We want to enter next season's arena events with a pusher, a wedge combat robot with no powered weapon that gets under the other machine and shoves it out. It's one robot for our own team, driven by radio, and we may never build a second. Budget is middling: no exotic stuff, but it shouldn't fall apart after one bout either. It has to fit our transport crate, so at most 1,000 mm wide, 850 long and 320 high, and stay under 70 kg so two of us can lift it. Our chargers are 36 V, so stay with that, at 2,050 W of drive input.

It should top 20 km/h, push 200 N steadily and 300 N in bursts, and keep going with 60 kg of opponent riding on the wedge. Bouts are up to five minutes. The floor is clean, dry steel or concrete with seams up to 1 mm. Expect head-on hits at full speed, and being tipped off a 100 mm kerb. The rules want one hand-operated cut-off for everything, in reach whichever way up it lands, a light that shows it's live, and a full stop if the radio drops out. We'd also like somewhere to fix a top cover later.

We have a small workshop that can weld, saw, drill and paint. Around us are job shops for machining, sheet metal, castings, mouldings, 3D printing, woodwork, plastics, rubber and electronics, and they'll all take a one-off. Repairs happen between bouts on a folding bench, so think about how things come off.

## Design

**What a shove and a hit ask for**

I plan on 60 kg, 59.6 for the pieces and the rest for leads, so 589 N of weight, with the centre of mass about 150 mm ahead of the axle. Both are estimates until the robot is weighed. The load cases are:
- 60 kg (589 N) of opponent on the wedge, normally about midway up, at worst right at the lip.
- A kerb drop: five times the robot's weight on one tyre, 2.9 kN.
- A head-on stop from 6 m/s in 40 mm: 6² / 0.08 = 450 m/s². The 1.65 kg battery then pushes with 743 N.

**Layout: two big wheels behind a wedge**

1. **Two driven wheels, steered by their speeds.** Four wheels of this size lose on length: 2 × 276 mm of tyre plus 300 mm of wedge ahead of them is 852 mm before any gap, and the limit is 850. I take 5 inch kart wheels with 276 × 164 rain tyres, because air-filled tyres soften the drop.

2. **A 30° wedge, bolted on rigidly.** An opponent comes up one end first, so about half its weight must climb. Without friction that takes 294 × tan 30° = 170 N, inside the steady push. At 45° it takes 294 N, which is not. At 20° the same height needs some 190 mm more length and breaks the 850 limit.

3. **Ball castors under the wedge.** If the lip slid on the floor it would carry about 600 N, and at a friction of 0.3 that costs 180 N of push. Two castors, 512 mm ahead of the axle, carry about 720 N with the opponent midway. At a rolling friction of 0.05 they drag 36 N. They hold the lip 2 mm up, over the seams: 3 mm more tyre radius lowers it by 3 × 98 / 512 = 0.6 mm, and from 1.5 mm that would leave only 0.9.

4. **Motors outboard, ahead of the tyres.** Two motors end to end in the middle, at the same height, would hang 67 mm above the floor, where the hood over the electrics reaches 99. The space ahead of each tyre is free.

**From motor to floor**

5. **Motors.** Two brushed 36 V motors take 28.5 A each: 2 × 36 × 28.5 = 2,052 W. Each gives 2.8 Nm rated at 2,750 rpm, and 4.4 Nm at a 45 A limit.

6. **Ratio.** 20 km/h allows at most 7.1 to 1; 200 N of steady push needs at least 5.2, and 6.3 with all 60 kg at the lip, where the castors drag 44 N. I choose 20 to 132 teeth, 6.6 to 1. With 21 teeth only 245 − 44 = 201 N would be left there, before the tyres' own rolling loss. A ratio of 7 on the same small pulley would put the belt 25 mm above the floor, barely over the deck's top at 24.

7. **One belt stage, HTD 5M, 25 wide.** A chain would also do, but wants oil and care. The belt pulls 4.4 / 0.0159 = 277 N at the limit, with seven teeth in mesh on the small pulley.

8. **Force at each wheel.** Rated torque is 2.8 × 6.6 × 0.96 = 17.7 Nm, or 129 N at the tyre. At the limit it is 27.9 Nm, or 202 N. Turning on the spot under load, the castors resist with 36 × 0.63 = 23 Nm; the tyres give 2 × 129 × 0.327 = 84 Nm.

9. **Live axle, 25 mm, in two bearings 100 apart.** The tyre's centre overhangs the outer bearing by 85 mm. The drop gives 2,940 × 85 / 1,534 = 163 MPa, and at most about 106 at the keyways. Even tripled for their notches, that is well under the 750 or so at which toughened 42CrMo4 yields. The bearings swivel by 2° and the stands have 11 mm holes for M8 bolts, so a welded frame need not be exact.

10. **Outer bearing's bolts.** They run through steel sleeves in a 12 mm plywood packing. The longer bolts stretch more and keep their tension better.

11. **Large pulley printed in PA12.** It needs no tooling. Six M6 screws clamp it between a steel ring and an aluminium hub; at the limit each carries 27.9 / 0.031 / 6 = 150 N.

**Frame, arms and wedge**

12. **Welded S235 frame.** A 5 mm base plate, two stacked 50 × 40 × 2.5 tubes, posts and 5 mm gussets. Four keels under the deck take the stands' bolts. At one robot, laser-cut plate and sawn tube beat anything that needs a tool.

13. **Arms of 25 × 25 × 3 tube.** With all 60 kg at one corner of the lip and the castors off the floor, an arm sees 589 × 310 = 183 Nm at the edge of the base plate. Over 1,590 mm³ that is 115 MPa, against 235. The arms slide 3 mm either way in slots, to meet the wedge as welded.

14. **Wedge of 3 mm S355**, 815 wide, with two ribs across its underside. Its lip is ground level underneath.

**Power, cut-off and leads**

15. **Battery.** 36 V, 9 Ah and 90 A, in foam under a lid, between the cross tubes and a 3 mm bulkhead.

16. **Cut-off.** A pull-out link on the left gusset faces the tail, away from the belts. It cuts both drives, the receiver and the lamp beside it.

17. **Fuses.** 80 A main, and 40 A for each 60 A controller.

18. **Leads.** 6 mm² for battery and link, 4 mm² for controllers and motors. The heavy leads drop into open notches in the bulkhead with their plugs on. Motor leads leave by notches in the clear hood, cross the rails and are clipped to the deck. Each job has its own kind of plug.

**How the pieces are made**

- Flat and bent steel: laser cut, bent where needed, then drilled or tapped. Slots are cut in the flat.
- Tubes, keels, wedge ribs and sleeves: sawn.
- Axles: ground bar, ends turned, keyways milled. Pulley hubs: turned and broached.
- Large pulleys: printed lying flat with 0.3 mm play in the grooves; tips and bore skimmed in one clamping.
- Packing routed; lid milled from HDPE; hood cut from PET and bent hot; foam and acetal discs laser cut; power board etched and soldered.
- Bought: wheels, kart hubs, motors, small pulleys, belts, bearings, castors, battery, controllers, receiver, plugs and fasteners.

**Order of assembly and bench repairs**

1. Weld and prime the frame.
2. Fit each axle with its inner bearing and stand; bolt on the cover tabs.
3. Slide on the pulley and spacer. Set the motor on its mount and tail plate, and loop on the belt.
4. Fit the outer stand and lock the bearings. Tighten the belt with the draw bolt, then clamp the mount.
5. Fit hubs and wheels, then electrics, battery, lid and hood.
6. Bolt arms and castors to the wedge on its back, slide it on and bolt the arms down.
7. Put the link in last, with the wheels raised.

For a new belt, the motor is slid back, and the wheel, its hub and the outer stand come off; the axle stays in its inner bearing.

**Check against the brief**

The model that follows doesn't have the changes called for below yet. Belt covers, the lip's third rib and shims, the castors' speed and the open sums for arms, deck, cheeks and castors hold up its release; ballast and thicker stands wait for the buyer's answer.

- Size: met, 890 × 748 × 277 mm of 1,000 × 850 × 320.
- Mass under 70 kg: met on the 60 kg estimate; to be weighed.
- 36 V and 2,050 W: met, 2,052 W at rated current.
- Over 20 km/h: met, 21.7 by calculation.
- 200 N steady: met alone, 257 N from the motors. To be tested with the opponent midway, when 257 − 36 = 221 N is left after castor drag, and with all 60 kg at the lip, when 257 − 44 = 213 N is left, both before the tyres' own rolling loss. At the lip the tyres carry 416 − 113 = 303 N and slip at about 273 N at a friction of 0.9; a friction below about 0.81 would miss the 200 N. **Missed** there when the lip rubs, which is to be expected until it has its third rib and shims: 60 N on the lip costs 60 × 0.3 = 18 N and saves only 4 N at the castors, and just 213 − 200 = 13 N is to spare.
- 300 N in bursts: the motors give 404 N, but alone the tyres slip at about 375 N at a friction of 0.9. To be tested alone and with the opponent midway: some 365 N is left after castor drag either way, but alone a friction below about 0.74 would miss it. **Missed** with all 60 kg at the lip, which unloads the tyres: 273 N of grip less 44 N of castor drag leaves some 229. To cure this takes about 8 kg of ballast in and on the rear cross tubes, clear of the link (80 mm behind the axle it loads the tyres with 8 × 9.81 × (512 + 80) / 512 = 91 N; 0.9 × (303 + 91) − 44 = 311 N; 68 kg, which leaves only 2 for belt covers, rib and stands, so those must be weighed up first), and thicker outer stands for the drop. The burst would pass only narrowly, and only with the lip clear of the floor, and is to be tested; a friction below about 0.87 would still miss it. Does the buyer want that, or is midway enough?
- 60 kg on the wedge: arms and castors carry it by calculation; even the whole 875 N of the lip case on one castor is 89 kg of its 130. How the 3 mm cheek takes the 36 Nm from that castor's bracket has still to be worked out. So has how the 5 mm deck holds under one arm with the front off the floor, as the front tube ends 12.5 mm short of the arm; a longer tube would help. Then it is to be tested. At the very lip the plate sinks about 1.4 mm even if its full width helps, and more if it doesn't, so expect the lip to rub.
- 1 mm seams: met when empty, with a gap of 2 mm, or 2 − 0.6 = 1.4 mm with 3 mm more tyre radius. To be tested with the opponent midway, when the wedge bends between its castors. **Missed** in that lip case, where 2 − 1.4 = 0.6 mm is left at best. How far the lip sinks with another rib, in the middle and at the corners, has to be worked out first. The wedge needs a third rib close behind the lip, and shims between castors and brackets, sized to leave over 1 mm with the larger tyres and 60 kg anywhere along the lip; a higher lip gets under less.
- Five minutes: met, 9 Ah / 57 A = 9.5 minutes at rated current.
- Head-on hits and kerb: to be tested, but not before the arms are settled. The stop puts 60 × 450 = 27 kN on the lip, 34 mm below their middle: 13,500 × 34 / 1,590 = 289 MPa in each from bending alone, past 235. They must be stronger, unless a fuller sum shows that the castors relieve them enough. A landing on a castor, with no air to soften it, needs its own sum. I estimate 205 MPa at the outer bearing's bolt holes in the drop, against 235.
- Cut-off, light and radio stop: provided; the radio stop is to be tested. The link is open to the tail 129 mm up, near mid-height, so a hand reaches it upright or upside down. Propped on its tail the robot turns it to the floor; that reach is to be tried, and the link moved if it fails.
- Top cover: met, two bolted tabs, to be drilled to suit the cover.
- Cost: not costed; bought parts and job-shop work must be priced, and the buyer asked for a figure.

Belts and pulleys are unguarded, which I don't accept: each side must get a bolted cover over its belt and both pulleys, one more piece to take off for a new belt. It needs openings too small for a finger, because the motors breathe through their mounts, behind the belts. Its shape round the axle, the motor leads and the sliding mount, and how much air the motors need, have still to be worked out. Nobody lifts or works on the robot with the link in.

Still open: the castors are sold for 2 m/s and will wear at full speed, 6 m/s; three screws change one. Either a faster castor is found, or the maker must approve these for short bouts.

design.py (build123d, millimetres) builds the pieces and their assembly, and ends with product, the parts list, where each made piece names the folder of its shop programs. Its other words: bodies: what moves as one, the first standing still; joins: how the copies of a body hold; joints: a tree, each at 0 in the pose drawn; holds_by: the pair that keeps a setting, or hand, or load; couples: gears, screws, belts and cables; rolls: how it runs on the floor; cables: drawn only; order: each copy with the way it comes from, and how far; show: about six seconds of the product at work; comes_out: pulls right out; slack: loose by nature, but captive; along: threaded on before the wire is fixed; carries: the load of its use; yearly: how many are made in a year; spec: the ratings, loads, sizes and flows of such a product; drives: what moves each axis; tools: tool points with their payload. Part 1 of 3:

FILE: design.py
"""Two-wheel wedge combat robot: a welded steel frame, two belt-driven kart wheels and a bolt-on wedge.

x runs along the axle, y forward to the wedge, z up; the origin lies on the floor under the middle of the axle.
Places named _X are those of the right side; the left side mirrors them.
"""

import math
from collections import namedtuple

from build123d import *


SIDES = (-1, 1)
LOW = (Align.CENTER, Align.CENTER, Align.MIN)
HIGH = (Align.CENTER, Align.CENTER, Align.MAX)

# ISO metric threads, and the heads, nuts and washers that go with them
PITCH = {3: 0.5, 4: 0.7, 5: 0.8, 6: 1, 8: 1.25, 10: 1.5}
CLEAR = {3: 3.4, 4: 4.5, 5: 5.5, 6: 6.6, 8: 9, 10: 11}
CAP_HEAD = {6: (10, 6, 5), 8: (13, 8, 6)}  # ISO 4762: diameter, height, key
BUTTON_HEAD = {3: (5.7, 1.65, 2), 4: (7.6, 2.2, 2.5), 6: (10.5, 3.3, 4), 8: (14, 4.4, 5), 10: (17.5, 5.5, 6)}  # ISO 7380
SUNK_HEAD = {5: (11.2, 3), 6: (13.44, 4)}  # ISO 10642: diameter, key
HEX_HEAD = {6: (10, 4), 8: (13, 5.3)}  # ISO 4017: across flats, height
LOCK_NUT = {6: (10, 5.2, 7), 8: (13, 6.8, 9.2), 10: (16, 8.4, 11.4)}  # ISO 7040: flats, hexagon, overall
THIN_NUT = {6: (10, 3)}  # ISO 4035: across flats, height
WASHER = {6: (6.4, 12, 1.6), 8: (8.4, 16, 1.6), 10: (10.5, 20, 2)}  # ISO 7089
LARGE_WASHER = {8: (8.4, 24, 2), 10: (10.5, 30, 2.5)}  # ISO 7093
LEAD_IN = 0.5

# Wheel: 5 inch kart rim with an 11 x 6.00-5 rain tyre
TYRE_R, TYRE_W, TYRE_X, TYRE_WALL = 138, 164, 327, 9
CROWN_DROP, SHOULDER_R, SIDEWALL_R, TYRE_BULGE_R = 8, 35, 30, 87
SIDE_RIB_R, SIDE_RIB_W = 78, 3  # the fitting line round each bead
TREAD_COUNT, DIAGONAL_COUNT, GROOVE_W, GROOVE_DEPTH, TREAD_END_R = 44, 11, 3.6, 4, 116
ARROW_GROOVE = [(0, 0), (32, 19), (90, 22)]  # across, round the tyre
DIAGONAL_GROOVE = [(61, 62), (30, 0), (13, -62)]
BEAD_D, RIM_FLANGE_D, RIM_W, RIM_WALL, RIM_LIP_W, RIM_LIP_H = 127, 143, 150, 3, 4, 1.5
RIM_WEB_X, RIM_WEB_T, RIM_PILOT, RIM_PCD = 318, 6, 40, 58  # kart rim face: pilot 40, three M8 on 58
AXLE_Z = TYRE_R

# Base plate
PLATE_T, BASE_Z = 5, 19
DECK_Z = BASE_Z + PLATE_T
BASE_REAR, BASE_FRONT, BASE_HALF, BASE_R, WING_HALF = -110, 300, 240, 3, 445
WING_REAR, WING_EAR, EAR_X = 86, 66, 400
WING_PLAY = 3  # each arm slides this far either way in its slots, to the width of the welded wedge
WINDOW_R, TUBE_WINDOW, BATTERY_WINDOW, FRONT_WINDOW, MOTOR_WINDOW = 10, (180, 26), (116, 64), (210, 26), (80, 110)  # to save weight
FRONT_WINDOW_Y, MOTOR_WINDOW_X = 254, 268
KEEL_W, KEEL_T, KEEL_X, KEEL_L = 25, 10, 100, 136  # flat bars under the deck tie the stands to cross tube and bulkhead

# Tube frame
CROSS_L, CROSS_W, CROSS_H, CROSS_R, TUBE_WALL, CROSS_Y = 310, 50, 40, 6, 3, -80
CROSS_WALL = 2.5
POST_W, POST_D, POST_H, POST_R, POST_X = 35, 45, 165, 4, 135.5
FRAME_FACE = CROSS_Y + CROSS_W / 2
GUSSET_X, GUSSET_FRONT, GUSSET_KNEE, GUSSET_TOP, GUSSET_TIP = 120, 36, 135, 226, -30
GUSSET_HOLE, GUSSET_HOLE_Z, TIE_R, TIE_HOLE = 5, 125, 22, 8
BULKHEAD_Y, BULKHEAD_T, BULKHEAD_H, GUSSET_TOE_Z = 52, 3, 78, 85  # shuts the battery in, and joins gussets, rails and front keels
TAB_W, TAB_L, TAB_R, TAB_Y, TAB_Z = 40, 101, 1.5, -32, 176
TAB_BOLT_Y, TAB_BOLT_Z = -25, 196
BAR, BAR_R = 25, 4  # square tube of rails, front tube and arms
RAIL_WALL, FRONT_L = 2, 790  # rails and front tube
BAR_Z = DECK_Z + BAR / 2
RAIL_X, RAIL_REAR = GUSSET_X + BAR / 2, BULKHEAD_Y + BULKHEAD_T
RAIL_L = BASE_FRONT - BAR - RAIL_REAR
ARM_X, ARM_REAR, ARM_L = 420, 100, 340
ARM_BOLTS, WEDGE_BOLTS, ARM_SPARES, ARM_SPARE_D = (151, 231), (340, 420), (196, 276), 8
CRUSH_D, CRUSH_WALL, CRUSH_WELD_D = 15, 2, 17  # sleeves through the arms at each bolt, welded in countersinks

# Self-aligning flange bearing SBLF205; its insert swivels by 2 degrees
UNIT_L, UNIT_W, UNIT_BOLTS, UNIT_HOLE, UNIT_FLANGE, UNIT_BOSS_D, UNIT_H, UNIT_MIDDLE = 95, 71, 76, 10, 13, 59, 20, 11
BEARING_BORE, BEARING_D, BEARING_W, INNER_RING_D, INNER_RING_L, GRUB_D, GRUB_END = 25, 52, 15, 33.7, 27, 6, 5
RING_FROM = UNIT_MIDDLE - BEARING_W / 2

# Axle stands; their wide bolt holes let them stand where gusset and axle put them
STAND_T, STAND_R, STAND_BOLT_Y, STAND_HOLE, STAND_CORNER = 6, 7.5, 56, 11, 12
INNER_BORE, OUTER_BORE = 32, 36  # axle and spacer turn clear wherever the bearings sit in their bolts' play
STAND_H = AXLE_Z - DECK_Z
OUTER_STAND_X, STAND_W, STAND_FOOT, STAND_BOLT_X, STAND_SKIRT = 231, 140, 36, 24, 46
STAND_HEAD, STAND_WINDOW, STAND_WINDOW_Z = [(52, STAND_H + 10), (20, STAND_H + 38)], (68, 46), 50
INNER_STAND_X, INNER_FOOT, INNER_BOLT_X = GUSSET_X + PLATE_T, 57, 44
INNER_W, INNER_SKIRT, INNER_NECK, BELT_NOTCH_X, BELT_NOTCH_W = 92, 20, 32, 38, 50  # its neck passes between cross tube and bulkhead
INNER_HEAD, INNER_WINDOW, INNER_WINDOW_Z = [(36, STAND_H + 8), (10, STAND_H + 50)], (48, 34), 44
INNER_UNIT_X = INNER_STAND_X + STAND_T
PACKING_T, PACKING_R, PACKING_HOLE = 12, 12, 36
PACKING_X = OUTER_STAND_X - STAND_T - PACKING_T
SLEEVE_D, SLEEVE_WALL, SLEEVE_HOLE = 12, 1.5, 12.2  # steel sleeves take the screws' force past the plywood
PACKING_OUTLINE = [(30, -50), (65, -28), (65, 4), (28, 67)]  # one half, from below

# Axle of ground bar, whose h7 gives bearings and hubs their sliding fit
AXLE_X, AXLE_L = 130, 200
SHAFT_CLIP_T, SHAFT_CLIP_GROOVE, SHAFT_CLIP_SLOT = 1.2, 23.9, 1.3  # DIN 471, 25
INNER_CLIP_X, OUTER_CLIP_X = INNER_UNIT_X + RING_FROM, RIM_WEB_X + RIM_WEB_T + 0.5  # the faces that look at the hubs
KEY_W, KEY_H, KEY_L, KEY_DEPTH, HUB_KEYWAY = 8, 7, 40, 4, 3.3  # DIN 6885
PULLEY_KEY_X, WHEEL_KEY_X = 187, 293
SPACER_D, SPACER_WALL, SPACER_L = 30, 2, 25
SPACER_X = OUTER_STAND_X + RING_FROM - SPACER_L
HUB_D, HUB_FLANGE_D = 44, 80
PULLEY_HUB_X = INNER_CLIP_X + INNER_RING_L
PULLEY_HUB_L = SPACER_X - PULLEY_HUB_X
PULLEY_FLANGE_T, PULLEY_PCD, PULLEY_SCREWS, HUB_SCREW_END = 10, 62, 6, 6
CLAMP_T, CLAMP_BORE, CLAMP_POCKET_D = 6, 45, 81  # a ring as wide as the flange spreads the screws' force over the nylon
WHEEL_HUB_X = OUTER_STAND_X + RING_FROM + INNER_RING_L
WHEEL_HUB_L = RIM_WEB_X + RIM_WEB_T - WHEEL_HUB_X
WHEEL_FLANGE_T, WHEEL_PILOT_D, HUB_SLIT, PINCH_R, PINCH_Z, PINCH_D, PINCH_L = 14, 39.9, 2, 19, 14, 18, 32

# Belt drive: HTD 5M, 25 wide, 830 long
BELT_PITCH, BELT_W, BELT_TEETH, BELT_BACK, BELT_LAND = 5, 25, 166, 1.17, 0.57
BELT_TOOTH = [(0.58, 1.94), (1.07, 1.61), (1.6, 0)]  # half a tooth: along the belt, below the land
BIG_TEETH, SMALL_TEETH = 132, 20
BIG_R, SMALL_R = (teeth * BELT_PITCH / math.tau for teeth in (BIG_TEETH, SMALL_TEETH))
TOOTH_GAP, TOOTH_DEPTH, TOOTH_TIP_R, PRINT_PLAY = 3.3, 2.2, 0.4, 0.3  # the printed grooves are that much wider and deeper
PULLEY_X, PULLEY_W, PULLEY_WEB, PULLEY_RIM_R, PULLEY_BORE = 165, 27, 23, 96, 44.1
PULLEY_HOLES, PULLEY_HOLE_D, PULLEY_HOLE_R = 9, 37, 75
PULLEY_FLANGE_X = PULLEY_X + PULLEY_WEB
SMALL_FLANGE_D, SMALL_FLANGE_T, SMALL_HUB_D, SMALL_HUB_L = 38, 1.5, 34, 12
SMALL_HUB_X = PULLEY_X + PULLEY_W + SMALL_FLANGE_T + SMALL_HUB_L
DISC_D, DISC_T = 78, 2
DISC_X = PULLEY_X - SMALL_FLANGE_T


def belt_centres():
    """The distance between the pulleys at which the belt is tight."""
    centres = 2 * BIG_R
    for _ in range(20):
        lean = math.asin((BIG_R - SMALL_R) / centres)
        wrapped = BIG_R * (math.pi + 2 * lean) + SMALL_R * (math.pi - 2 * lean)
        centres = (BELT_TEETH * BELT_PITCH - wrapped) / (2 * math.cos(lean))
    return centres


CENTRES = belt_centres()
BELT_LEAN = math.asin((BIG_R - SMALL_R) / CENTRES)
BELT_RUN = CENTRES * math.cos(BELT_LEAN)

# Motor and its mount
MOTOR_X, MOTOR_Z = 217, 121
MOTOR_D, MOTOR_L = 108, 140
MOTOR_Y = math.sqrt(CENTRES**2 - (AXLE_Z - MOTOR_Z) ** 2)
MOTOR_BOSS_D, MOTOR_BOSS_H, MOTOR_PCD, MOTOR_THREAD_L, MOTOR_CAP = 35, 4, 90, 10, 16
MOTOR_SHAFT_D, MOTOR_JOURNAL_D, MOTOR_STUD_L, MOTOR_OUTLET = 12, 15, 17, 100
MOTOR_KEY_W, MOTOR_KEY_L, MOTOR_KEY_DEPTH, MOTOR_KEY_X = 4, 20, 2.5, 194  # DIN 6885
VENT_D, VENT_PCD, VENT_COUNT = 10, 70, 8  # behind the disc
MOUNT_R, MOUNT_FOOT, MOUNT_BEND_R, MOUNT_RIM_HOLE_D, MOUNT_RIM_PCD = 62, 60, 5, 7, 102
MOUNT_H = MOTOR_Z - DECK_Z
MOUNT_BOSS_HOLE = MOTOR_BOSS_D + 0.3
MOUNT_BOLT_X, MOUNT_BOLT_Y = (29, 49), 34  # from the motor's face and axis
MOUNT_SLACK, MOUNT_TAKE_UP = 8, 6  # the mount slides back to take the belt, forward to tighten it
RIB_H, RIB_CLIP, RIB_NOSE = 56, 8, 4
RIB_W = MOUNT_FOOT - PLATE_T
DRAW_X, DRAW_HOLE, DRAW_ACCESS = MOTOR_X - 19, 7.5, 13  # a draw bolt, locked in the front tube's rear wall, sets the belt and holds the mount both ways
TAIL_T, TAIL_R, TAIL_W, TAIL_H, TAIL_FOOT, TAIL_SADDLE_R, TAIL_WINDOW = 3, 3, 90, 75, 30, 36, (54, 30)  # an angle carries the motor's far end
TAIL_BOLT_X, TAIL_BOLT_Y, TAIL_HOLE = 18, 25, 7
TAIL_X = MOTOR_X + MOTOR_L + TAIL_T

# Wedge, bolted to the arms
SLOPE, WEDGE_T, WEDGE_BEND_R, LIP_LAND = 30, 3, 6, 1
LIP_Y, LIP_Z = 610, 2  # where the wedge sits on arms and castors
WEDGE_HALF = ARM_X - BAR / 2
CENTRE_W, CENTRE_L, WING_L, WING_FLANGE = 405, 375, 285, 49
CENTRE_FLANGE = 66  # it laps the front of the hood
WING_W = WEDGE_HALF - CENTRE_W / 2
CHEEK_NOSE, CHEEK_TOE_Z, STEP_LAP = 16, 3.5, 5
WEDGE_RIB_H, WEDGE_RIB_T, LONG_RIB_AT, SHORT_RIB_AT = 25, 5, 155, 345
LONG_RIB_L, SHORT_RIB_L = 2 * (WEDGE_HALF - WEDGE_T), CENTRE_W - 2 * WEDGE_T

# A ball castor on a bolt-on bracket inside each cheek keeps the loaded lip from dragging
CASTOR_X, CASTOR_Y, CASTOR_BALL, CASTOR_OUT, CASTOR_CUP, CASTOR_UP = 365, 512, 22, 9.8, 36, 19.7
CASTOR_RIM, CASTOR_T, CASTOR_LIP, CASTOR_PCD = 62, 2.8, 3.3, 50
BRACKET_X, BRACKET_W, BRACKET_H, BRACKET_FOOT, BRACKET_R, BRACKET_TOE_R = WEDGE_HALF - WEDGE_T, 66, 27, 73, 5, 20
BRACKET_BOLT_Y, BRACKET_BOLT_Z = 20, 28
BRACKET_CLIP = 10  # its top corners follow the slope, clear of the wing and of the cheek's weld

# Battery under the lid
LID_L, LID_W, LID_T, LID_R, LID_Y = 188, 106, 10, 3, 2
LID_SCREWS = [(83, -34), (-83, 34)]
BATTERY_L, BATTERY_W, BATTERY_H, BATTERY_Y = 132, 96, 70, (FRAME_FACE + BULKHEAD_Y) / 2
PAD_L, PAD_W, PAD_T, PAD_GAP = 126, 80, 5, 3.5  # the lid squeezes the foam over and under the pack by 30%
SIDE_PAD_L, SIDE_PAD_W, SIDE_PAD_X, SIDE_GAP = 60, 36, 40, 5.5  # the foam round it stands free, so that it lifts out
TRAY_T, TRAY_R, TRAY_W, CLINCH_HOLE, FINGER_W, FINGER_DEPTH, FINGER_R = 2, 2, 86, 6.4, 40, 35, 10
TRAY_INSIDE, TRAY_HALF = BATTERY_L + 2 * SIDE_GAP, LID_L / 2
TRAY_H = TRAY_T + BATTERY_H + 2 * PAD_GAP
LID_Z = DECK_Z + TRAY_H
BATTERY_Z = DECK_Z + TRAY_T + PAD_GAP

# Plugs: each job has a kind of its own, so that none fits another's socket
Pair = namedtuple("Pair", "length width height nose pins pin_d barrels")
EC8, XT90, XT60, EC3 = Pair(29, 14, 16, 11, 15, 7, True), Pair(21, 10.5, 14, 10, 10.9, 4.5, False), Pair(16, 8, 12, 8, 7.2, 3.5, False), Pair(16.5, 8, 12, 8, 8.4, 3.5, True)
PLUG_WALL, PLUG_GRIP, PIN_PLAY = 1.2, 0.01, 0.3

# Electrics
BOARD_W, BOARD_L, BOARD_T, BOARD_R, BOARD_Y, STANDOFF_L = 110, 124, 2, 3, 126, 10
BOARD_Z = DECK_Z + STANDOFF_L
BOARD_TOP = BOARD_Z + BOARD_T
BOARD_HOLE, BOARD_HOLES = 3.2, [(s * x, y) for x, y in ((48, -46), (18, -18), (22, 34)) for s in SIDES]
OUTLET_X, OUTLET_Y, FUSE_Y, FUSE_PINS, FUSE_PIN_D = 36, -18, 14, 16, 4.5
SOCKETS = {"battery": (EC8, 0, OUTLET_Y), "left": (XT60, -OUTLET_X, OUTLET_Y), "right": (XT60, OUTLET_X, OUTLET_Y), "link": (XT90, 0, 43)}
FUSES = {"main": (0, FUSE_Y), "left": (-OUTLET_X, FUSE_Y), "right": (OUTLET_X, FUSE_Y)}
HEADERS, HEADER_PINS = {"receiver": (-36, -54), "lamp": (-20, -54)}, 2.5
ESC_W, ESC_L, ESC_CASE_L, ESC_H, ESC_X, ESC_Y, LUG_T = 50, 84, 62, 20, 85, 174, 3
ESC_SCREW_X, ESC_SCREW_Y, ESC_BOOT_X, ESC_BOOT_Y, ESC_BOOT_H, ESC_SOCKET_Z = 19, 37, 6, -23, 3, 14
MOTOR_PLUG_Y = ESC_Y - ESC_CASE_L / 2 - EC3.height
RECEIVER_L, RECEIVER_W, RECEIVER_H, RECEIVER_Y, RECEIVER_SCREW_X, AERIAL_H = 44, 26, 15, 208, 28, 65
NOTCH_X, NOTCH_Z, NOTCH_W, GROMMET_BORE, GROMMET_D, GROMMET_LIP = {"battery": 0, "link": -103}, 86, 20, 15, 25, 2
CLIP_X, CLIP_Y, CLIP_D, CLIP_W, CLIP_T, CLIP_SCREW, CLIP_END = 205, 108, 10, 10, 1.2, 13, 18
CLIP_LEGS = 2 * CLIP_T + 0.2
LEAD_D, BATTERY_LEAD_D, THIN_LEAD_D = 5, 5.5, 1.4  # silicone leads of 4, 6 and 0.25 mm2; two of the first fill a clip

# A clear hood shuts the electrics in
HOOD_T, HOOD_R, HOOD_HALF, HOOD_FRONT, HOOD_HOLE, PILLAR_L, PILLAR_FLATS, PILLAR_THREAD = 5, 5, 116, 237, 7, 70, 10, 14
HOOD_REAR = RAIL_REAR + GROMMET_LIP + 0.5
HOOD_Z = DECK_Z + PILLAR_L + HOOD_T
HOOD_H = HOOD_Z - DECK_Z - 1
HOOD_NOTCH_Y, HOOD_NOTCH_W, HOOD_NOTCH_H, HOOD_VENT_D, HOOD_VENT_PITCH, HOOD_VENTS, HOOD_VENT_DROP = 94, 24, 40, 6, 14, 14, 45
PILLARS = [(s * x, y) for x, y in ((70, 70), (48, 206)) for s in SIDES]

# Safety link and power lamp face the tail between the posts, clear of the belts and in reach either way up
PANEL_W, PANEL_H, PANEL_T, PANEL_Y, PANEL_Z, LINK_Z, LAMP_Z = 25, 70, 3, -30, 105, 129, 163
LINK_X, LINK_PULL = PANEL_W / 2 - GUSSET_X, XT90.nose + 2
EAR_W, EAR_T, EAR_SCREWS, LINK_PLAY = 13, 3, 32, 0.5  # the panel socket's flange
LAMP_D, LAMP_HOLE, LAMP_PITCH, LAMP_BEZEL, LAMP_LENS, LAMP_BARREL, LAMP_NUT = 12, 12.2, 1, (14, 2), (8, 3.5), 24, (15, 2.5)


# ---------------------------------------------------------------- shared sketches


def mirrored(half):
    """A closed outline from its right half."""
    return [*half, *[(-u, v) for u, v in reversed(half)]]


def bent_section(t, r, foot, height):
    """An angle bent from plate: the upright stands on x = 0, the foot lies on y = 0 and points to +x."""
    with BuildSketch() as section:
        Polygon((0, 0), (foot, 0), (foot, t), (t, t), (t, height), (0, height), align=None)
        fillet(section.vertices().sort_by_distance((t, t))[0], r)
        fillet(section.vertices().sort_by_distance((0, 0))[0], r + t)
    return section.sketch


def box_section(w, h, wall, r):
    with BuildSketch() as section:
        RectangleRounded(w, h, r)
        RectangleRounded(w - 2 * wall, h - 2 * wall, r - wall, mode=Mode.SUBTRACT)
    return section.sketch


def half_section(points):
    """Half the section of a round piece along z, from (radius, z) corners."""
    with BuildSketch(Plane.XZ) as section:
        Polygon(*points, align=None)
    return section.sketch


def keyed_bore(bore, width, depth):
    with BuildSketch() as hole:
        Circle(bore / 2)
        Rectangle(bore / 2 + depth, width, align=(Align.MIN, Align.CENTER))
    return hole.sketch


def toothed_wheel(teeth, pitch_r, play=0):
    """The outline of an HTD 5M pulley, with a groove on +x."""
    with BuildSketch() as wheel:
        Circle(pitch_r - BELT_LAND)
        with PolarLocations(pitch_r - BELT_LAND, teeth):
            SlotOverall(2 * (TOOTH_DEPTH + play), TOOTH_GAP + play, mode=Mode.SUBTRACT)
        fillet(wheel.vertices().filter_by(lambda v: abs(math.hypot(v.X, v.Y) - pitch_r + BELT_LAND) < 0.001), TOOTH_TIP_R)
    return wheel.sketch


def unit_bolts():
    return PolarLocations(UNIT_BOLTS / 2, 2)


def castor_circle():
    return PolarLocations(CASTOR_PCD / 2, 3)


def motor_circle():
    return PolarLocations(MOTOR_PCD / 2, 4, 45)


def tail_screws():
    """The lower two of the motor's circle; its x points down."""
    return PolarLocations(MOTOR_PCD / 2, 2, -45, 180)


def pulley_circle():
    return PolarLocations(PULLEY_PCD / 2, PULLEY_SCREWS)


def rim_circle():
    return PolarLocations(RIM_PCD / 2, 3, 60)


def vent_circle(pcd):
    return PolarLocations(pcd / 2, VENT_COUNT, 180 / VENT_COUNT)


# ---------------------------------------------------------------- frame

KEEL_BOLTS = (INNER_STAND_X + INNER_BOLT_X, OUTER_STAND_X - STAND_BOLT_X)
STAND_BOLTS = [(s * x, y) for x in KEEL_BOLTS for s in SIDES for y in (-STAND_BOLT_Y, STAND_BOLT_Y)]
MOUNT_BOLTS = [(s * (MOTOR_X - x), MOTOR_Y + y) for s in SIDES for x in MOUNT_BOLT_X for y in (-MOUNT_BOLT_Y, MOUNT_BOLT_Y)]
TAIL_BOLTS = [(s * (TAIL_X - TAIL_BOLT_X), MOTOR_Y + y) for s in SIDES for y in (-TAIL_BOLT_Y, TAIL_BOLT_Y)]
WING_BOLTS = [(s * ARM_X, y) for s in SIDES for y in ARM_BOLTS]
STANDOFFS = [(x, BOARD_Y + y) for x, y in BOARD_HOLES]
ESC_SCREWS = [(s * ESC_X + i * ESC_SCREW_X, ESC_Y + j * ESC_SCREW_Y) for s in SIDES for i in SIDES for j in SIDES]
RECEIVER_SCREWS = [(s * RECEIVER_SCREW_X, RECEIVER_Y) for s in SIDES]
CLIP_SCREWS = [(s * CLIP_X, CLIP_Y + CLIP_SCREW) for s in SIDES]
WINDOWS = {(0, CROSS_Y): TUBE_WINDOW, (0, LID_Y): BATTERY_WINDOW, (0, FRONT_WINDOW_Y): FRONT_WINDOW, **{(s * MOTOR_WINDOW_X, MOTOR_Y): MOTOR_WINDOW for s in SIDES}}
DECK_THREADS = ESC_SCREWS + RECEIVER_SCREWS + CLIP_SCREWS


def base_blank():
    """Narrow between the tyres, with a wing ahead of each."""
    ear = WING_REAR - WING_EAR
    half = [(BASE_HALF, BASE_REAR), (BASE_HALF, WING_REAR), (EAR_X - ear, WING_REAR), (EAR_X, WING_EAR), (WING_HALF, WING_EAR), (WING_HALF, BASE_FRONT)]
    with BuildSketch() as blank:
        Polygon(*mirrored(half), align=None)
        fillet(blank.vertices(), BASE_R)
        with Locations(*STAND_BOLTS):
            Circle(CLEAR[8] / 2, mode=Mode.SUBTRACT)
        with Locations(*MOUNT_BOLTS, *TAIL_BOLTS, *PILLARS):
            Circle(CLEAR[6] / 2, mode=Mode.SUBTRACT)
        with Locations(*WING_BOLTS):
            SlotCenterToCenter(2 * WING_PLAY, CLEAR[10], mode=Mode.SUBTRACT)
        for at, window in WINDOWS.items():
            with Locations(at):
                RectangleRounded(*window, WINDOW_R, mode=Mode.SUBTRACT)
    return blank.sketch


def make_base_plate():
    with BuildPart() as plate:
        extrude(base_blank(), PLATE_T)
        with Locations(*STANDOFFS):
            Hole(CLEAR[3] / 2)
        with Locations(*DECK_THREADS):
            Hole(4 / 2)  # M4
    return plate.part


def make_keel():
    """Along x from its inboard end; the stands' bolts screw into it."""
    with BuildPart() as keel:
        Box(KEEL_L, KEEL_W, KEEL_T, align=(Align.MIN, Align.CENTER, Align.CENTER))
        with Locations(*[(x - KEEL_X, 0) for x in KEEL_BOLTS]):
            Hole(8 / 2)  # M8
    return keel.part


def make_cross_tube():
    with BuildPart() as tube:
        extrude(Plane.YZ * box_section(CROSS_W, CROSS_H, CROSS_WALL, CROSS_R), CROSS_L / 2, both=True)
    return tube.part


def make_post():
    with BuildPart() as post:
        extrude(box_section(POST_W, POST_D, TUBE_WALL, POST_R), POST_H)
    return post.part


def make_gusset():
    """Drawn in the robot's y and z."""
    with BuildPart() as gusset:
        with BuildSketch():
            toe = [(BULKHEAD_Y, DECK_Z), (BULKHEAD_Y, GUSSET_TOE_Z), (GUSSET_FRONT, GUSSET_TOE_Z + BULKHEAD_Y - GUSSET_FRONT)]
            Polygon((FRAME_FACE, DECK_Z), *toe, (GUSSET_FRONT, GUSSET_KNEE), (GUSSET_TIP, GUSSET_TOP), (FRAME_FACE, GUSSET_TOP), align=None)
            with Locations((TIE_R, AXLE_Z)):
                Circle(TIE_HOLE / 2, mode=Mode.SUBTRACT)
            with Locations((TIE_R, GUSSET_HOLE_Z)):
                Circle(GUSSET_HOLE / 2, mode=Mode.SUBTRACT)
            with Locations((TAB_BOLT_Y, TAB_BOLT_Z)):
                Circle(CLEAR[8] / 2, mode=Mode.SUBTRACT)
        extrude(amount=PLATE_T)
    return gusset.part


def make_bulkhead():
    """Drawn in the robot's x and z; the leads drop into its notches with their plugs on."""
    end, top = RAIL_X + BAR / 2, DECK_Z + BULKHEAD_H
    with BuildPart() as bulkhead:
        with BuildSketch():
            Polygon(*mirrored([(end, DECK_Z), (end, DECK_Z + BAR + PLATE_T), (INNER_STAND_X, top)]), align=None)
            with Locations(*[(x, top) for x in NOTCH_X.values()]):
                SlotCenterToCenter(2 * (top - NOTCH_Z), NOTCH_W, rotation=90, mode=Mode.SUBTRACT)
        extrude(amount=BULKHEAD_T)
    return bulkhead.part


def panel_blank():
    """Its middle line lies on x = 0; y is the robot's z."""
    with BuildSketch() as blank:
        with Locations((0, PANEL_Z)):
            RectangleRounded(PANEL_W, PANEL_H, TAB_R, align=(Align.CENTER, Align.MIN))
        with Locations((0, LINK_Z)):
            Rectangle(XT90.width + LINK_PLAY, XT90.length + LINK_PLAY, mode=Mode.SUBTRACT)
        with Locations((0, LAMP_Z)):
            Circle(LAMP_HOLE / 2, mode=Mode.SUBTRACT)
    return blank.sketch


def make_link_plate():
    with BuildPart() as plate:
        extrude(panel_blank(), PANEL_T)
        with Locations(*[(0, LINK_Z + s * EAR_SCREWS / 2) for s in SIDES]):
            Hole(3 / 2)  # M3
    return plate.part


def make_cover_tab():
    with BuildPart() as tab:
        with BuildSketch():
            RectangleRounded(TAB_W, TAB_L, TAB_R, align=(Align.CENTER, Align.MIN))
            with Locations((TAB_BOLT_Y - TAB_Y, TAB_BOLT_Z - TAB_Z)):
                Circle(CLEAR[8] / 2, mode=Mode.SUBTRACT)
        extrude(amount=PLATE_T)
    return tab.part


def make_rail():
    """Along x from the bulkhead."""
    with BuildPart() as rail:
        extrude(Plane.YZ * box_section(BAR, BAR, RAIL_WALL, BAR_R), RAIL_L)
    return rail.part


def make_front_tube():
    """Ties the wings together; the heads of the belts' draw bolts pass through its front wall."""
    with BuildPart() as tube:
        extrude(Plane.YZ * box_section(BAR, BAR, RAIL_WALL, BAR_R), FRONT_L / 2, both=True)
        with Locations(*[Location((s * DRAW_X, BAR / 2, 0), (-90, 0, 0)) for s in SIDES]):
            CounterBoreHole(DRAW_HOLE / 2, DRAW_ACCESS / 2, BAR / 2)
    return tube.part


def arm_mouths():
    """Both ends of each sleeve's hole, with z pointing out of the arm."""
    turns = [(y, turn) for y in ARM_BOLTS for turn in (0, 180)] + [(y, turn) for y in WEDGE_BOLTS for turn in (90, 270)]
    return [Location((y - ARM_REAR, 0, 0), (turn, 0, 0)) * Location((0, 0, BAR / 2)) for y, turn in turns]


def make_arm():
    """Along x from its rear end: two sleeves for the bolts into the wing, two for those into the wedge, and two spare holes."""
    with BuildPart() as arm:
        extrude(Plane.YZ * box_section(BAR, BAR, TUBE_WALL, BAR_R), ARM_L)
        with Locations(*arm_mouths()):
            CounterSinkHole(CRUSH_D / 2, CRUSH_WELD_D / 2, BAR / 2, counter_sink_angle=90)
        with Locations(Plane.XZ):
            with Locations(*[(y - ARM_REAR, 0) for y in ARM_SPARES]):
                Hole(ARM_SPARE_D / 2)
    return arm.part


def make_crush_sleeve():
    with BuildPart() as sleeve:
        Cylinder(CRUSH_D / 2, BAR)
        Hole(CRUSH_D / 2 - CRUSH_WALL)
    return sleeve.part


def make_battery_tray():
    """A hat section that carries the lid, between cross tubes and bulkhead; a notch in each end lets fingers at the battery."""
    inside, outside, t = TRAY_INSIDE / 2, TRAY_INSIDE / 2 + TRAY_T, TRAY_T
    with BuildPart() as tray:
        with BuildSketch(Plane.XZ) as hat:
            Polygon(*mirrored([(outside, 0), (outside, TRAY_H - t), (TRAY_HALF, TRAY_H - t), (TRAY_HALF, TRAY_H), (inside, TRAY_H), (inside, t)]), align=None)
            for corner, r in (((inside, t), TRAY_R), ((outside, TRAY_H - t), TRAY_R), ((outside, 0), TRAY_R + t), ((inside, TRAY_H), TRAY_R + t)):
                fillet([hat.vertices().sort_by_distance((s * corner[0], corner[1]))[0] for s in SIDES], r)
        extrude(amount=TRAY_W / 2, both=True)
        with BuildSketch(Plane.YZ):
            with Locations((0, TRAY_H)):
                RectangleRounded(FINGER_W, 2 * FINGER_DEPTH, FINGER_R)
        extrude(amount=TRAY_HALF, both=True, mode=Mode.SUBTRACT)
        with Locations(*LID_SCREWS):
            Cylinder(CLINCH_HOLE / 2, TRAY_H, align=LOW, mode=Mode.SUBTRACT)
    return tray.part


def make_lid():
    with BuildPart() as lid:
        with BuildSketch():
            RectangleRounded(LID_L, LID_W, LID_R)
        extrude(amount=LID_T)
        with Locations(*[(x, y, LID_T) for x, y in LID_SCREWS]):
            CounterSinkHole(CLEAR[5] / 2, SUNK_HEAD[5][0] / 2, counter_sink_angle=90)
    return lid.part


def make_battery_pad():
    with BuildPart() as pad:
        with BuildSketch():
            RectangleRounded(PAD_L, PAD_W, PAD_T)
        extrude(amount=PAD_T)
    return pad.part


def make_side_pad():
    with BuildPart() as pad:
        with BuildSketch():
            RectangleRounded(SIDE_PAD_L, SIDE_PAD_W, PAD_T)
        extrude(amount=PAD_T)
    return pad.part


def make_hood():
    """Upside down, with its top on z = 0: two sides with a notch for the motor leads, and a vented front; y is the robot's."""
    corner = HOOD_R + HOOD_T
    half, length = HOOD_HALF - corner, HOOD_FRONT - corner - HOOD_REAR
    with BuildPart() as hood:
        side = Plane((HOOD_HALF, HOOD_REAR, 0), x_dir=(-1, 0, 0), z_dir=(0, 1, 0))
        extrude(side * bent_section(HOOD_T, HOOD_R, HOOD_HALF, HOOD_H), length, dir=(0, 1, 0))
        mirror(about=Plane.YZ)
        front = Plane((0, HOOD_FRONT, 0), x_dir=(0, -1, 0), z_dir=(-1, 0, 0))
        extrude(front * bent_section(HOOD_T, HOOD_R, 2 * corner, HOOD_H), half, both=True)
        with BuildSketch(Plane.YZ):
            with Locations((HOOD_NOTCH_Y, HOOD_H)):
                SlotOverall(2 * HOOD_NOTCH_H, HOOD_NOTCH_W, rotation=90)
        extrude(amount=HOOD_HALF, both=True, mode=Mode.SUBTRACT)
        with Locations(Plane.XZ.shift_origin((0, 0, HOOD_VENT_DROP))):
            with GridLocations(HOOD_VENT_PITCH, 0, HOOD_VENTS, 1):
                Cylinder(HOOD_VENT_D / 2, HOOD_FRONT, align=HIGH, mode=Mode.SUBTRACT)
        with Locations(*PILLARS):
            Hole(HOOD_HOLE / 2)
    return hood.part


# ---------------------------------------------------------------- axle stands


def stand_face(width, skirt, head, bore, window, window_z):
    """A stand's upright, from the deck up, with a hole for the axle and a window."""
    with BuildSketch() as face:
        Polygon(*mirrored([(width / 2, 0), (width / 2, skirt), *head]), align=None)
        fillet(face.vertices().filter_by(lambda v: v.Y > skirt + 1), STAND_CORNER)
        with Locations((0, STAND_H)):
            Circle(bore / 2, mode=Mode.SUBTRACT)
        with Locations((0, window_z)):
            RectangleRounded(*window, STAND_CORNER, mode=Mode.SUBTRACT)
    return face.sketch


def outer_face():
    with BuildSketch() as face:
        add(stand_face(STAND_W, STAND_SKIRT, STAND_HEAD, OUTER_BORE, STAND_WINDOW, STAND_WINDOW_Z))
        with Locations((0, STAND_H)):
            with unit_bolts():
                Circle(CLEAR[8] / 2, mode=Mode.SUBTRACT)
    return face.sketch


def make_axle_stand():
    """The bearing seats on x = 0; the foot points inboard, to +x."""
    with BuildPart() as stand:
        extrude(Plane.XZ * bent_section(STAND_T, STAND_R, STAND_FOOT, 2 * STAND_H), STAND_W, both=True)
        extrude(Plane.YZ * outer_face(), STAND_FOOT, mode=Mode.INTERSECT)
        with Locations(*[(STAND_BOLT_X, s * STAND_BOLT_Y) for s in SIDES]):
            Hole(STAND_HOLE / 2)
    return stand.part


def inner_face():
    return stand_face(INNER_W, INNER_SKIRT, INNER_HEAD, INNER_BORE, INNER_WINDOW, INNER_WINDOW_Z)


def inner_toes():
    """The wide end of the inner stand's foot, as seen from above; the belt dips between the toes."""
    with BuildSketch() as toes:
        with Locations((INNER_NECK, 0)):
            RectangleRounded(INNER_FOOT - INNER_NECK, STAND_W, BASE_R, align=(Align.MIN, Align.CENTER))
        with Locations((BELT_NOTCH_X, 0)):
            RectangleRounded(INNER_FOOT, BELT_NOTCH_W, STAND_T, align=(Align.MIN, Align.CENTER), mode=Mode.SUBTRACT)
        with Locations(*[(INNER_BOLT_X, s * STAND_BOLT_Y) for s in SIDES]):
            Circle(STAND_HOLE / 2, mode=Mode.SUBTRACT)
    return toes.sketch


INNER_THREADS = {8: [(0, STAND_H + s * UNIT_BOLTS / 2) for s in SIDES], 6: [(s * TIE_R, STAND_H) for s in SIDES]}  # for the bearing; for the tie bolt of either side


def make_inner_stand():
    """Its back lies against the gusset, on x = 0; the foot points outboard, to +x."""
    with BuildPart() as stand:
        extrude(Plane.XZ * bent_section(STAND_T, STAND_R, INNER_NECK, 2 * STAND_H), INNER_W, both=True)
        extrude(Plane.YZ * inner_face(), INNER_NECK, mode=Mode.INTERSECT)
        extrude(inner_toes(), STAND_T)
        with Locations(Plane.YZ):
            for d, centres in INNER_THREADS.items():
                with Locations(*centres):
                    Hole(d / 2)
    return stand.part


def make_packing():
    with BuildPart() as packing:
        with BuildSketch() as face:
            Polygon(*mirrored(PACKING_OUTLINE), align=None)
            fillet(face.vertices().group_by(Axis.Y)[-1], PACKING_R)
        extrude(amount=PACKING_T)
        Hole(PACKING_HOLE / 2)
        with unit_bolts():
            Hole(SLEEVE_HOLE / 2)
    return packing.part


def make_packing_sleeve():
    with BuildPart() as sleeve:
        Cylinder(SLEEVE_D / 2, PACKING_T, align=LOW)
        Hole(SLEEVE_D / 2 - SLEEVE_WALL)
    return sleeve.part


# ---------------------------------------------------------------- axle, hub and pulley

CLIP_GROOVES = [(INNER_CLIP_X - SHAFT_CLIP_SLOT - AXLE_X, INNER_CLIP_X - AXLE_X), (OUTER_CLIP_X - AXLE_X, OUTER_CLIP_X + SHAFT_CLIP_SLOT - AXLE_X)]
HUB_SCREW_Z, HUB_SCREW_TIP = PULLEY_HUB_L - HUB_SCREW_END, BEARING_BORE / 2 - KEY_DEPTH + KEY_H  # a set screw bears on the key


def make_axle():
    """Along z, which is the robot's x less AXLE_X; both keyways face +x."""
    with BuildPart() as axle:
        Cylinder(BEARING_BORE / 2, AXLE_L, align=LOW)
        chamfer(axle.edges().filter_by(GeomType.CIRCLE), LEAD_IN)
        for start, end in CLIP_GROOVES:
            revolve(half_section([(SHAFT_CLIP_GROOVE / 2, start), (BEARING_BORE, start), (BEARING_BORE, end), (SHAFT_CLIP_GROOVE / 2, end)]), Axis.Z, mode=Mode.SUBTRACT)
        with BuildSketch(Plane.YZ.offset(BEARING_BORE / 2 - KEY_DEPTH)):
            with Locations(*[(0, x - AXLE_X) for x in (PULLEY_KEY_X, WHEEL_KEY_X)]):
                SlotOverall(KEY_L, KEY_W, rotation=90)
        extrude(amount=KEY_H, mode=Mode.SUBTRACT)
    return axle.part


def hub_section(length, flange_from, flange_to, nose_d):
    """A sleeve on the axle with a flange, and a short nose beyond it."""
    c, bore, sleeve, flange, nose = LEAD_IN, BEARING_BORE / 2, HUB_D / 2, HUB_FLANGE_D / 2, nose_d / 2
    return half_section([
        (bore, c), (bore + c, 0), (sleeve - c, 0), (sleeve, c), (sleeve, flange_from),
        (flange - c, flange_from), (flange, flange_from + c), (flange, flange_to - c), (flange - c, flange_to),
        (nose, flange_to), (nose, length - c), (nose - c, length), (bore + c, length), (bore, length - c),
    ])


def make_pulley_hub():
    flange = PULLEY_FLANGE_X - PULLEY_HUB_X
    with BuildPart() as hub:
        revolve(hub_section(PULLEY_HUB_L, flange, flange + PULLEY_FLANGE_T, HUB_D), Axis.Z)
        extrude(keyed_bore(BEARING_BORE, KEY_W, HUB_KEYWAY), PULLEY_HUB_L, mode=Mode.SUBTRACT)
        with pulley_circle():
            Hole(6 / 2)  # M6
        with Locations(Location((0, 0, HUB_SCREW_Z), (0, 90, 0))):
            Cylinder(5 / 2, HUB_D, align=LOW, mode=Mode.SUBTRACT)  # M5
    return hub.part


def make_axle_spacer():
    with BuildPart() as spacer:
        Cylinder(SPACER_D / 2, SPACER_L, align=LOW)
        Hole(SPACER_D / 2 - SPACER_WALL)
    return spacer.part


def make_wheel_pulley():
    """Its inboard face, with the clamp ring's pocket, lies on z = 0; the hub's flange sits in the dish."""
    with BuildPart() as pulley:
        extrude(toothed_wheel(BIG_TEETH, BIG_R, PRINT_PLAY), PULLEY_W)
        with Locations((0, 0, PULLEY_WEB)):
            Cylinder(PULLEY_RIM_R, PULLEY_W, align=LOW, mode=Mode.SUBTRACT)
        Hole(PULLEY_BORE / 2)
        with PolarLocations(PULLEY_HOLE_R, PULLEY_HOLES):
            Hole(PULLEY_HOLE_D / 2)
        Cylinder(CLAMP_POCKET_D / 2, CLAMP_T, align=LOW, mode=Mode.SUBTRACT)
        with pulley_circle():
            Hole(CLEAR[6] / 2)
    return pulley.part


def clamp_blank():
    with BuildSketch() as blank:
        Circle(HUB_FLANGE_D / 2)
        Circle(CLAMP_BORE / 2, mode=Mode.SUBTRACT)
    return blank.sketch


def make_clamp_ring():
    with BuildPart() as ring:
        extrude(clamp_blank(), CLAMP_T)
        with Locations(Plane.XY.rotated((180, 0, 0))):
            with pulley_circle():
                CounterSinkHole(CLEAR[6] / 2, SUNK_HEAD[6][0] / 2, counter_sink_angle=90)
    return ring.part


# ---------------------------------------------------------------- motor mount


def mount_face():
    """The mount's upright, from the deck up: boss hole, screw holes and two rings of vents."""
    with BuildSketch() as face:
        Rectangle(2 * MOUNT_R, MOUNT_H, align=(Align.CENTER, Align.MIN))
        with Locations((0, MOUNT_H)):
            Circle(MOUNT_R)
            Circle(MOUNT_BOSS_HOLE / 2, mode=Mode.SUBTRACT)
            with motor_circle():
                Circle(CLEAR[6] / 2, mode=Mode.SUBTRACT)
            with vent_circle(VENT_PCD):
                Circle(VENT_D / 2, mode=Mode.SUBTRACT)
            with vent_circle(MOUNT_RIM_PCD):
                Circle(MOUNT_RIM_HOLE_D / 2, mode=Mode.SUBTRACT)
    return face.sketch


def mount_slots():
    """The foot's slots, as seen from above."""
    with BuildSketch() as slots:
        with Locations(*[(x, s * MOUNT_BOLT_Y) for x in MOUNT_BOLT_X for s in SIDES]):
            SlotCenterToCenter(MOUNT_SLACK + MOUNT_TAKE_UP, CLEAR[6], rotation=90)
    return slots.sketch


def make_motor_mount():
    """The motor seats on x = 0; the foot points inboard, to +x."""
    with BuildPart() as mount:
        extrude(Plane.XZ * bent_section(PLATE_T, MOUNT_BEND_R, MOUNT_FOOT, MOUNT_H + MOUNT_R + 1), 2 * MOUNT_R, both=True)
        extrude(Plane.YZ * mount_face(), MOUNT_FOOT, mode=Mode.INTERSECT)
        extrude(mount_slots(), PLATE_T, mode=Mode.SUBTRACT)
    return mount.part


DRAW_THREAD = (MOTOR_X - PLATE_T - DRAW_X, BAR / 2 - PLATE_T)


def rib_blank():
    with BuildSketch() as blank:
        Polygon((RIB_CLIP, 0), (RIB_W, 0), (RIB_W, RIB_NOSE), (RIB_NOSE, RIB_H), (0, RIB_H), (0, RIB_CLIP), align=None)
    return blank.sketch


def make_mount_rib():
    """Both ribs are tapped for the draw bolt, so that the mount fits either side."""
    with BuildPart() as rib:
        extrude(rib_blank(), PLATE_T)
        with Locations(DRAW_THREAD):
            Hole(6 / 2)  # M6
    return rib.part


def tail_face():
    """The tail plate's upright, from the deck up."""
    with BuildSketch() as face:
        Rectangle(TAIL_W, TAIL_H, align=(Align.CENTER, Align.MIN))
        fillet(face.vertices().group_by(Axis.Y)[-1], TAIL_FOOT / 4)
        with Locations(Location((0, MOUNT_H), -90)):
            Circle(TAIL_SADDLE_R, mode=Mode.SUBTRACT)
            with tail_screws():
                Circle(TAIL_HOLE / 2, mode=Mode.SUBTRACT)
        with Locations((0, TAIL_WINDOW[1])):
            RectangleRounded(*TAIL_WINDOW, WINDOW_R, mode=Mode.SUBTRACT)
    return face.sketch


def tail_slots():
    """The foot's slots, as seen from above."""
    with BuildSketch() as slots:
        with Locations(*[(TAIL_BOLT_X, s * TAIL_BOLT_Y) for s in SIDES]):
            SlotCenterToCenter(MOUNT_SLACK + MOUNT_TAKE_UP, TAIL_HOLE, rotation=90)
    return slots.sketch


def make_tail_plate():
    """Its back lies on x = 0; the foot points to +x, under the motor."""
    with BuildPart() as plate:
        extrude(Plane.XZ * bent_section(TAIL_T, TAIL_R, TAIL_FOOT, MOUNT_H), TAIL_W, both=True)
        extrude(Plane.YZ * tail_face(), TAIL_FOOT, mode=Mode.INTERSECT)
        extrude(tail_slots(), TAIL_T, mode=Mode.SUBTRACT)
    return plate.part


def make_belt_disc():
    with BuildPart() as disc:
        Cylinder(DISC_D / 2, DISC_T, align=LOW)
        Hole(WASHER[8][0] / 2)
    return disc.part


# ---------------------------------------------------------------- wedge

SLOPE_SIN, SLOPE_COS, SLOPE_TAN = (f(math.radians(SLOPE)) for f in (math.sin, math.cos, math.tan))
LIP_BEVEL = WEDGE_T - LIP_LAND
KNEE = WEDGE_BEND_R * math.tan(math.radians(SLOPE / 2))


def under_wedge(up_slope):
    """The robot's y and z of a point on the wedge's underside."""
    return LIP_Y - up_slope * SLOPE_COS - LIP_BEVEL * SLOPE_SIN, LIP_Z + up_slope * SLOPE_SIN - LIP_BEVEL * SLOPE_COS


def wedge_section(length, flange):
    """A plate that runs from its bevelled lip along -x, and ends in a flange that will lie level."""
    along, normal = Vector(-SLOPE_COS, -SLOPE_SIN), Vector(-SLOPE_SIN, SLOPE_COS)
    inner = Vector(-length - KNEE, 0)
    outer = Vector(inner.X - WEDGE_T * KNEE / WEDGE_BEND_R, WEDGE_T)
    end = inner + along * (KNEE + flange)
    with BuildSketch() as section:
        Polygon((0, LIP_BEVEL), (0, WEDGE_T), outer, end + normal * WEDGE_T, end, inner, (-LIP_BEVEL / SLOPE_TAN, 0), align=None)
        fillet(section.vertices().sort_by_distance(inner)[0], WEDGE_BEND_R)
        fillet(section.vertices().sort_by_distance(outer)[0], WEDGE_BEND_R + WEDGE_T)
    return section.sketch


def make_wedge_plate():
    with BuildPart() as plate:
        extrude(Plane.YZ * wedge_section(CENTRE_L, CENTRE_FLANGE), CENTRE_W / 2, both=True)
    return plate.part


def make_wedge_wing():
    with BuildPart() as wing:
        extrude(Plane.YZ * wedge_section(WING_L, WING_FLANGE), WING_W / 2, both=True)
    return wing.part


def make_wedge_cheek():
    """Drawn in the robot's y and z."""
    nose, knee = under_wedge(CHEEK_NOSE), under_wedge(WING_L + KNEE)
    rear = knee[0] - KNEE - WING_FLANGE
    with BuildPart() as cheek:
        with BuildSketch() as face:
            Polygon((nose[0], CHEEK_TOE_Z), nose, knee, (rear, knee[1]), (rear, BASE_Z), align=None)
            fillet(face.vertices().sort_by_distance(knee)[0], WEDGE_BEND_R)
            with Locations(*[(y, BAR_Z) for y in WEDGE_BOLTS]):
                Circle(CLEAR[10] / 2, mode=Mode.SUBTRACT)
            with Locations(*[(CASTOR_Y + s * BRACKET_BOLT_Y, BRACKET_BOLT_Z) for s in SIDES]):
                Circle(CLEAR[6] / 2, mode=Mode.SUBTRACT)
        extrude(amount=WEDGE_T)
    return cheek.part


def make_wedge_step():
    """Closes the step between a wing's flange and the higher centre plate; drawn in the robot's y and z."""
    low, high = under_wedge(WING_L), under_wedge(CENTRE_L)
    with BuildPart() as step:
        with BuildSketch():
            Polygon((low[0], low[1] - STEP_LAP), low, high, (high[0], low[1] - STEP_LAP), align=None)
        extrude(amount=WEDGE_T)
    return step.part


def bracket_foot():
    """The castor bracket as seen from above, with the cup's hole."""
    with BuildSketch() as foot:
        Rectangle(BRACKET_FOOT, BRACKET_W, align=(Align.MIN, Align.CENTER))
        fillet(foot.vertices().group_by(Axis.X)[-1], BRACKET_TOE_R)
        with Locations((BRACKET_X - CASTOR_X, 0)):
            Circle((CASTOR_CUP + 1) / 2, mode=Mode.SUBTRACT)
    return foot.sketch


def bracket_back():
    """The castor bracket's upright, from the castor's seat up; both corners are clipped, so that it fits either side."""
    half = BRACKET_W / 2
    with BuildSketch() as back:
        Polygon(*mirrored([(half, 0), (half, BRACKET_H - BRACKET_CLIP * SLOPE_TAN), (half - BRACKET_CLIP, BRACKET_H)]), align=None)
    return back.sketch

def make_castor_bracket():
    """Its back lies against the cheek, on x = 0; the castor seats on z = 0."""
    with BuildPart() as bracket:
        extrude(Plane.XZ * bent_section(PLATE_T, BRACKET_R, BRACKET_FOOT, BRACKET_H), BRACKET_W, both=True)
        extrude(bracket_foot(), BRACKET_H, mode=Mode.INTERSECT)
        extrude(Plane.YZ * bracket_back(), BRACKET_FOOT, mode=Mode.INTERSECT)
        with Locations((BRACKET_X - CASTOR_X, 0)):
            with castor_circle():
                Hole(4 / 2)  # M4
        with Locations(Plane.YZ):
            with Locations(*[(s * BRACKET_BOLT_Y, BRACKET_BOLT_Z - CASTOR_OUT) for s in SIDES]):
                Hole(6 / 2)  # M6
    return bracket.part


def make_long_rib():
    with BuildPart() as rib:
        Box(LONG_RIB_L, WEDGE_RIB_T, WEDGE_RIB_H)
    return rib.part


def make_short_rib():
    with BuildPart() as rib:
        Box(SHORT_RIB_L, WEDGE_RIB_T, WEDGE_RIB_H)
    return rib.part


# ---------------------------------------------------------------- power board


def make_power_board():
    with BuildPart() as board:
        with BuildSketch():
            RectangleRounded(BOARD_W, BOARD_L, BOARD_R)
        extrude(amount=BOARD_T)
        with Locations(*BOARD_HOLES):
            Hole(BOARD_HOLE / 2)
        pins = [(x, y, pair.pins, pair.pin_d) for pair, x, y in SOCKETS.values()] + [(x, y, FUSE_PINS, FUSE_PIN_D) for x, y in FUSES.values()]
        for x, y, apart, d in pins:
            with Locations(*[(x, y + s * apart / 2) for s in SIDES]):
                Hole((d + PIN_PLAY) / 2)
    return board.part


# ---------------------------------------------------------------- bought: wheel


def tyre_body(inset):
    """The tyre as a solid drum about z, with its skin taken in by inset."""
    half = TYRE_W / 2 - inset
    crown, shoulder = (TYRE_R - inset, 0), (TYRE_R - CROWN_DROP - inset, half)
    bulge, bead = (TYRE_BULGE_R, half), (RIM_FLANGE_D / 2, RIM_W / 2 - RIM_WALL - inset)
    outline = [(BEAD_D / 4, bead[1]), bead, bulge, shoulder]
    with BuildPart() as body:
        with BuildSketch(Plane.XZ) as section:
            Polygon(*[(r, -z) for r, z in outline], crown, *outline[::-1], align=None)
            for corner, radius in ((shoulder, SHOULDER_R), (bulge, SIDEWALL_R)):
                fillet([section.vertices().sort_by_distance((corner[0], s * corner[1]))[0] for s in SIDES], radius - inset)
        revolve(axis=Axis.Z)
    return body.part


def tread_groove(points, floor):
    """A groove and its mirror image, sunk from -x down to the floor."""
    with BuildPart() as groove:
        with BuildSketch(Plane.YZ.offset(-TYRE_R - 2)):
            SlotArc(Edge.make_three_point_arc(*[(-round_, across) for across, round_ in points]), GROOVE_W)
            mirror(about=Plane.XZ)
        extrude(amount=TYRE_R - TREAD_END_R + 2, dir=(1, 0, 0))
        add(floor, mode=Mode.SUBTRACT)
    return groove.part


def make_tyre():
    arrow = tread_groove(ARROW_GROOVE, tyre_body(GROOVE_DEPTH))
    diagonals = tread_groove(DIAGONAL_GROOVE, tyre_body(GROOVE_DEPTH + 0.5))
    with BuildPart() as tyre:
        add(tyre_body(0))
        add(tyre_body(TYRE_WALL), mode=Mode.SUBTRACT)
        Cylinder(BEAD_D / 2, TYRE_W, mode=Mode.SUBTRACT)
        seat = RIM_W / 2 - RIM_WALL
        wall = seat + (TYRE_W / 2 - seat) * (SIDE_RIB_R - RIM_FLANGE_D / 2) / (TYRE_BULGE_R - RIM_FLANGE_D / 2)
        with Locations(*[(0, 0, s * (wall - SIDE_RIB_W / 6)) for s in SIDES]):
            Torus(SIDE_RIB_R, SIDE_RIB_W / 2)
        floor, half = TYRE_R - GROOVE_DEPTH - 1, GROOVE_W / 2 + 0.4
        revolve(half_section([(floor, -half), (TYRE_R + 1, -half), (TYRE_R + 1, half), (floor, half)]), Axis.Z, mode=Mode.SUBTRACT)
        with PolarLocations(0, DIAGONAL_COUNT):
            add(diagonals, mode=Mode.SUBTRACT)
        with PolarLocations(0, TREAD_COUNT):
            add(arrow, mode=Mode.SUBTRACT)
    return tyre.part


def make_rim():
    """A deep barrel with a well in the middle and a web for the hub; +z is outboard."""
    bead, lip, edge, t = BEAD_D / 2, RIM_FLANGE_D / 2, RIM_W / 2, RIM_WALL
    well, seat, web = bead - 8, 38, RIM_WEB_X - TYRE_X
    outside = [(well, seat - 12), (bead, seat), (bead, edge - t), (lip, edge - t), (lip, edge)]
    inside = [(bead - t, edge), (bead - t, seat + 1), (well - t, seat - 11)]
    below = lambda points: [(r, -z) for r, z in reversed(points)]
    with BuildPart() as rim:
        revolve(half_section([*outside, *inside, (well - t, web + RIM_WEB_T), (RIM_PILOT / 2, web + RIM_WEB_T), (RIM_PILOT / 2, web), (well - t, web), *below(inside), *below(outside)]), Axis.Z)
        ends = rim.edges().filter_by(GeomType.CIRCLE).filter_by(lambda e: abs(abs(e.center().Z) - edge) < 0.01)
        fillet(ends.filter_by(lambda e: e.radius < bead), 5)
        with Locations(*[Location((0, 0, s * edge), (90 - 90 * s, 0, 0)) for s in SIDES]):
            add(make_ring(RIM_FLANGE_D - 2 * RIM_LIP_W, RIM_FLANGE_D, RIM_LIP_H))  # the flanges' turned-out lips
        with rim_circle():
            Hole(CLEAR[8] / 2)
        with Locations(Location((well - t / 2, 0, seat - 20), (0, -70, 0))):
            Cylinder(5, 10, align=LOW)  # valve
            Cylinder(3.8, 22, align=LOW)
    return rim.part


PINCH_SEAT = Location((-PINCH_R, PINCH_L / 2, PINCH_Z), (-90, 0, 0))


def make_wheel_hub():
    """A kart hub: keyed on +x, and slit on -x, where a screw pinches it on the axle."""
    face = RIM_WEB_X - WHEEL_HUB_X
    with BuildPart() as hub:
        revolve(hub_section(WHEEL_HUB_L, face - WHEEL_FLANGE_T, face, WHEEL_PILOT_D), Axis.Z)
        with Locations(PINCH_SEAT):
            Cylinder(PINCH_D / 2, PINCH_L, align=HIGH)
            Cylinder(CAP_HEAD[8][0] / 2 + LEAD_IN, HUB_D, align=LOW, mode=Mode.SUBTRACT)
            Cylinder(CLEAR[8] / 2, PINCH_L / 2, align=HIGH, mode=Mode.SUBTRACT)
            Hole(8 / 2)  # M8
        extrude(keyed_bore(BEARING_BORE, KEY_W, HUB_KEYWAY), WHEEL_HUB_L, mode=Mode.SUBTRACT)
        Box(HUB_D, HUB_SLIT, face - WHEEL_FLANGE_T, align=(Align.MAX, Align.CENTER, Align.MIN), mode=Mode.SUBTRACT)
        with rim_circle():
            Hole(8 / 2)  # M8
    return hub.part


# ---------------------------------------------------------------- bought: bearings and castors


def make_bearing_housing():
    """Its back seats on z = 0, and its bolts lie on x."""
    with BuildPart() as housing:
        with BuildSketch():
            Circle(UNIT_W / 2)
            with unit_bolts():
                Circle((UNIT_L - UNIT_BOLTS) / 2)
            make_hull()
        extrude(amount=UNIT_FLANGE)
        Cylinder(UNIT_BOSS_D / 2, UNIT_H, align=LOW)
        with Locations((0, 0, UNIT_MIDDLE)):
            Sphere(BEARING_D / 2 + 0.05, mode=Mode.SUBTRACT)
        with unit_bolts():
            Hole(UNIT_HOLE / 2)
    return housing.part


def make_bearing_outer_ring():
    """With balls and seals; it swivels in the housing."""
    with BuildPart() as ring:
        with Locations((0, 0, UNIT_MIDDLE)):
            Sphere(BEARING_D / 2)
            Cylinder(BEARING_D, BEARING_W, mode=Mode.INTERSECT)
            Hole(INNER_RING_D / 2 + 0.25)
    return ring.part
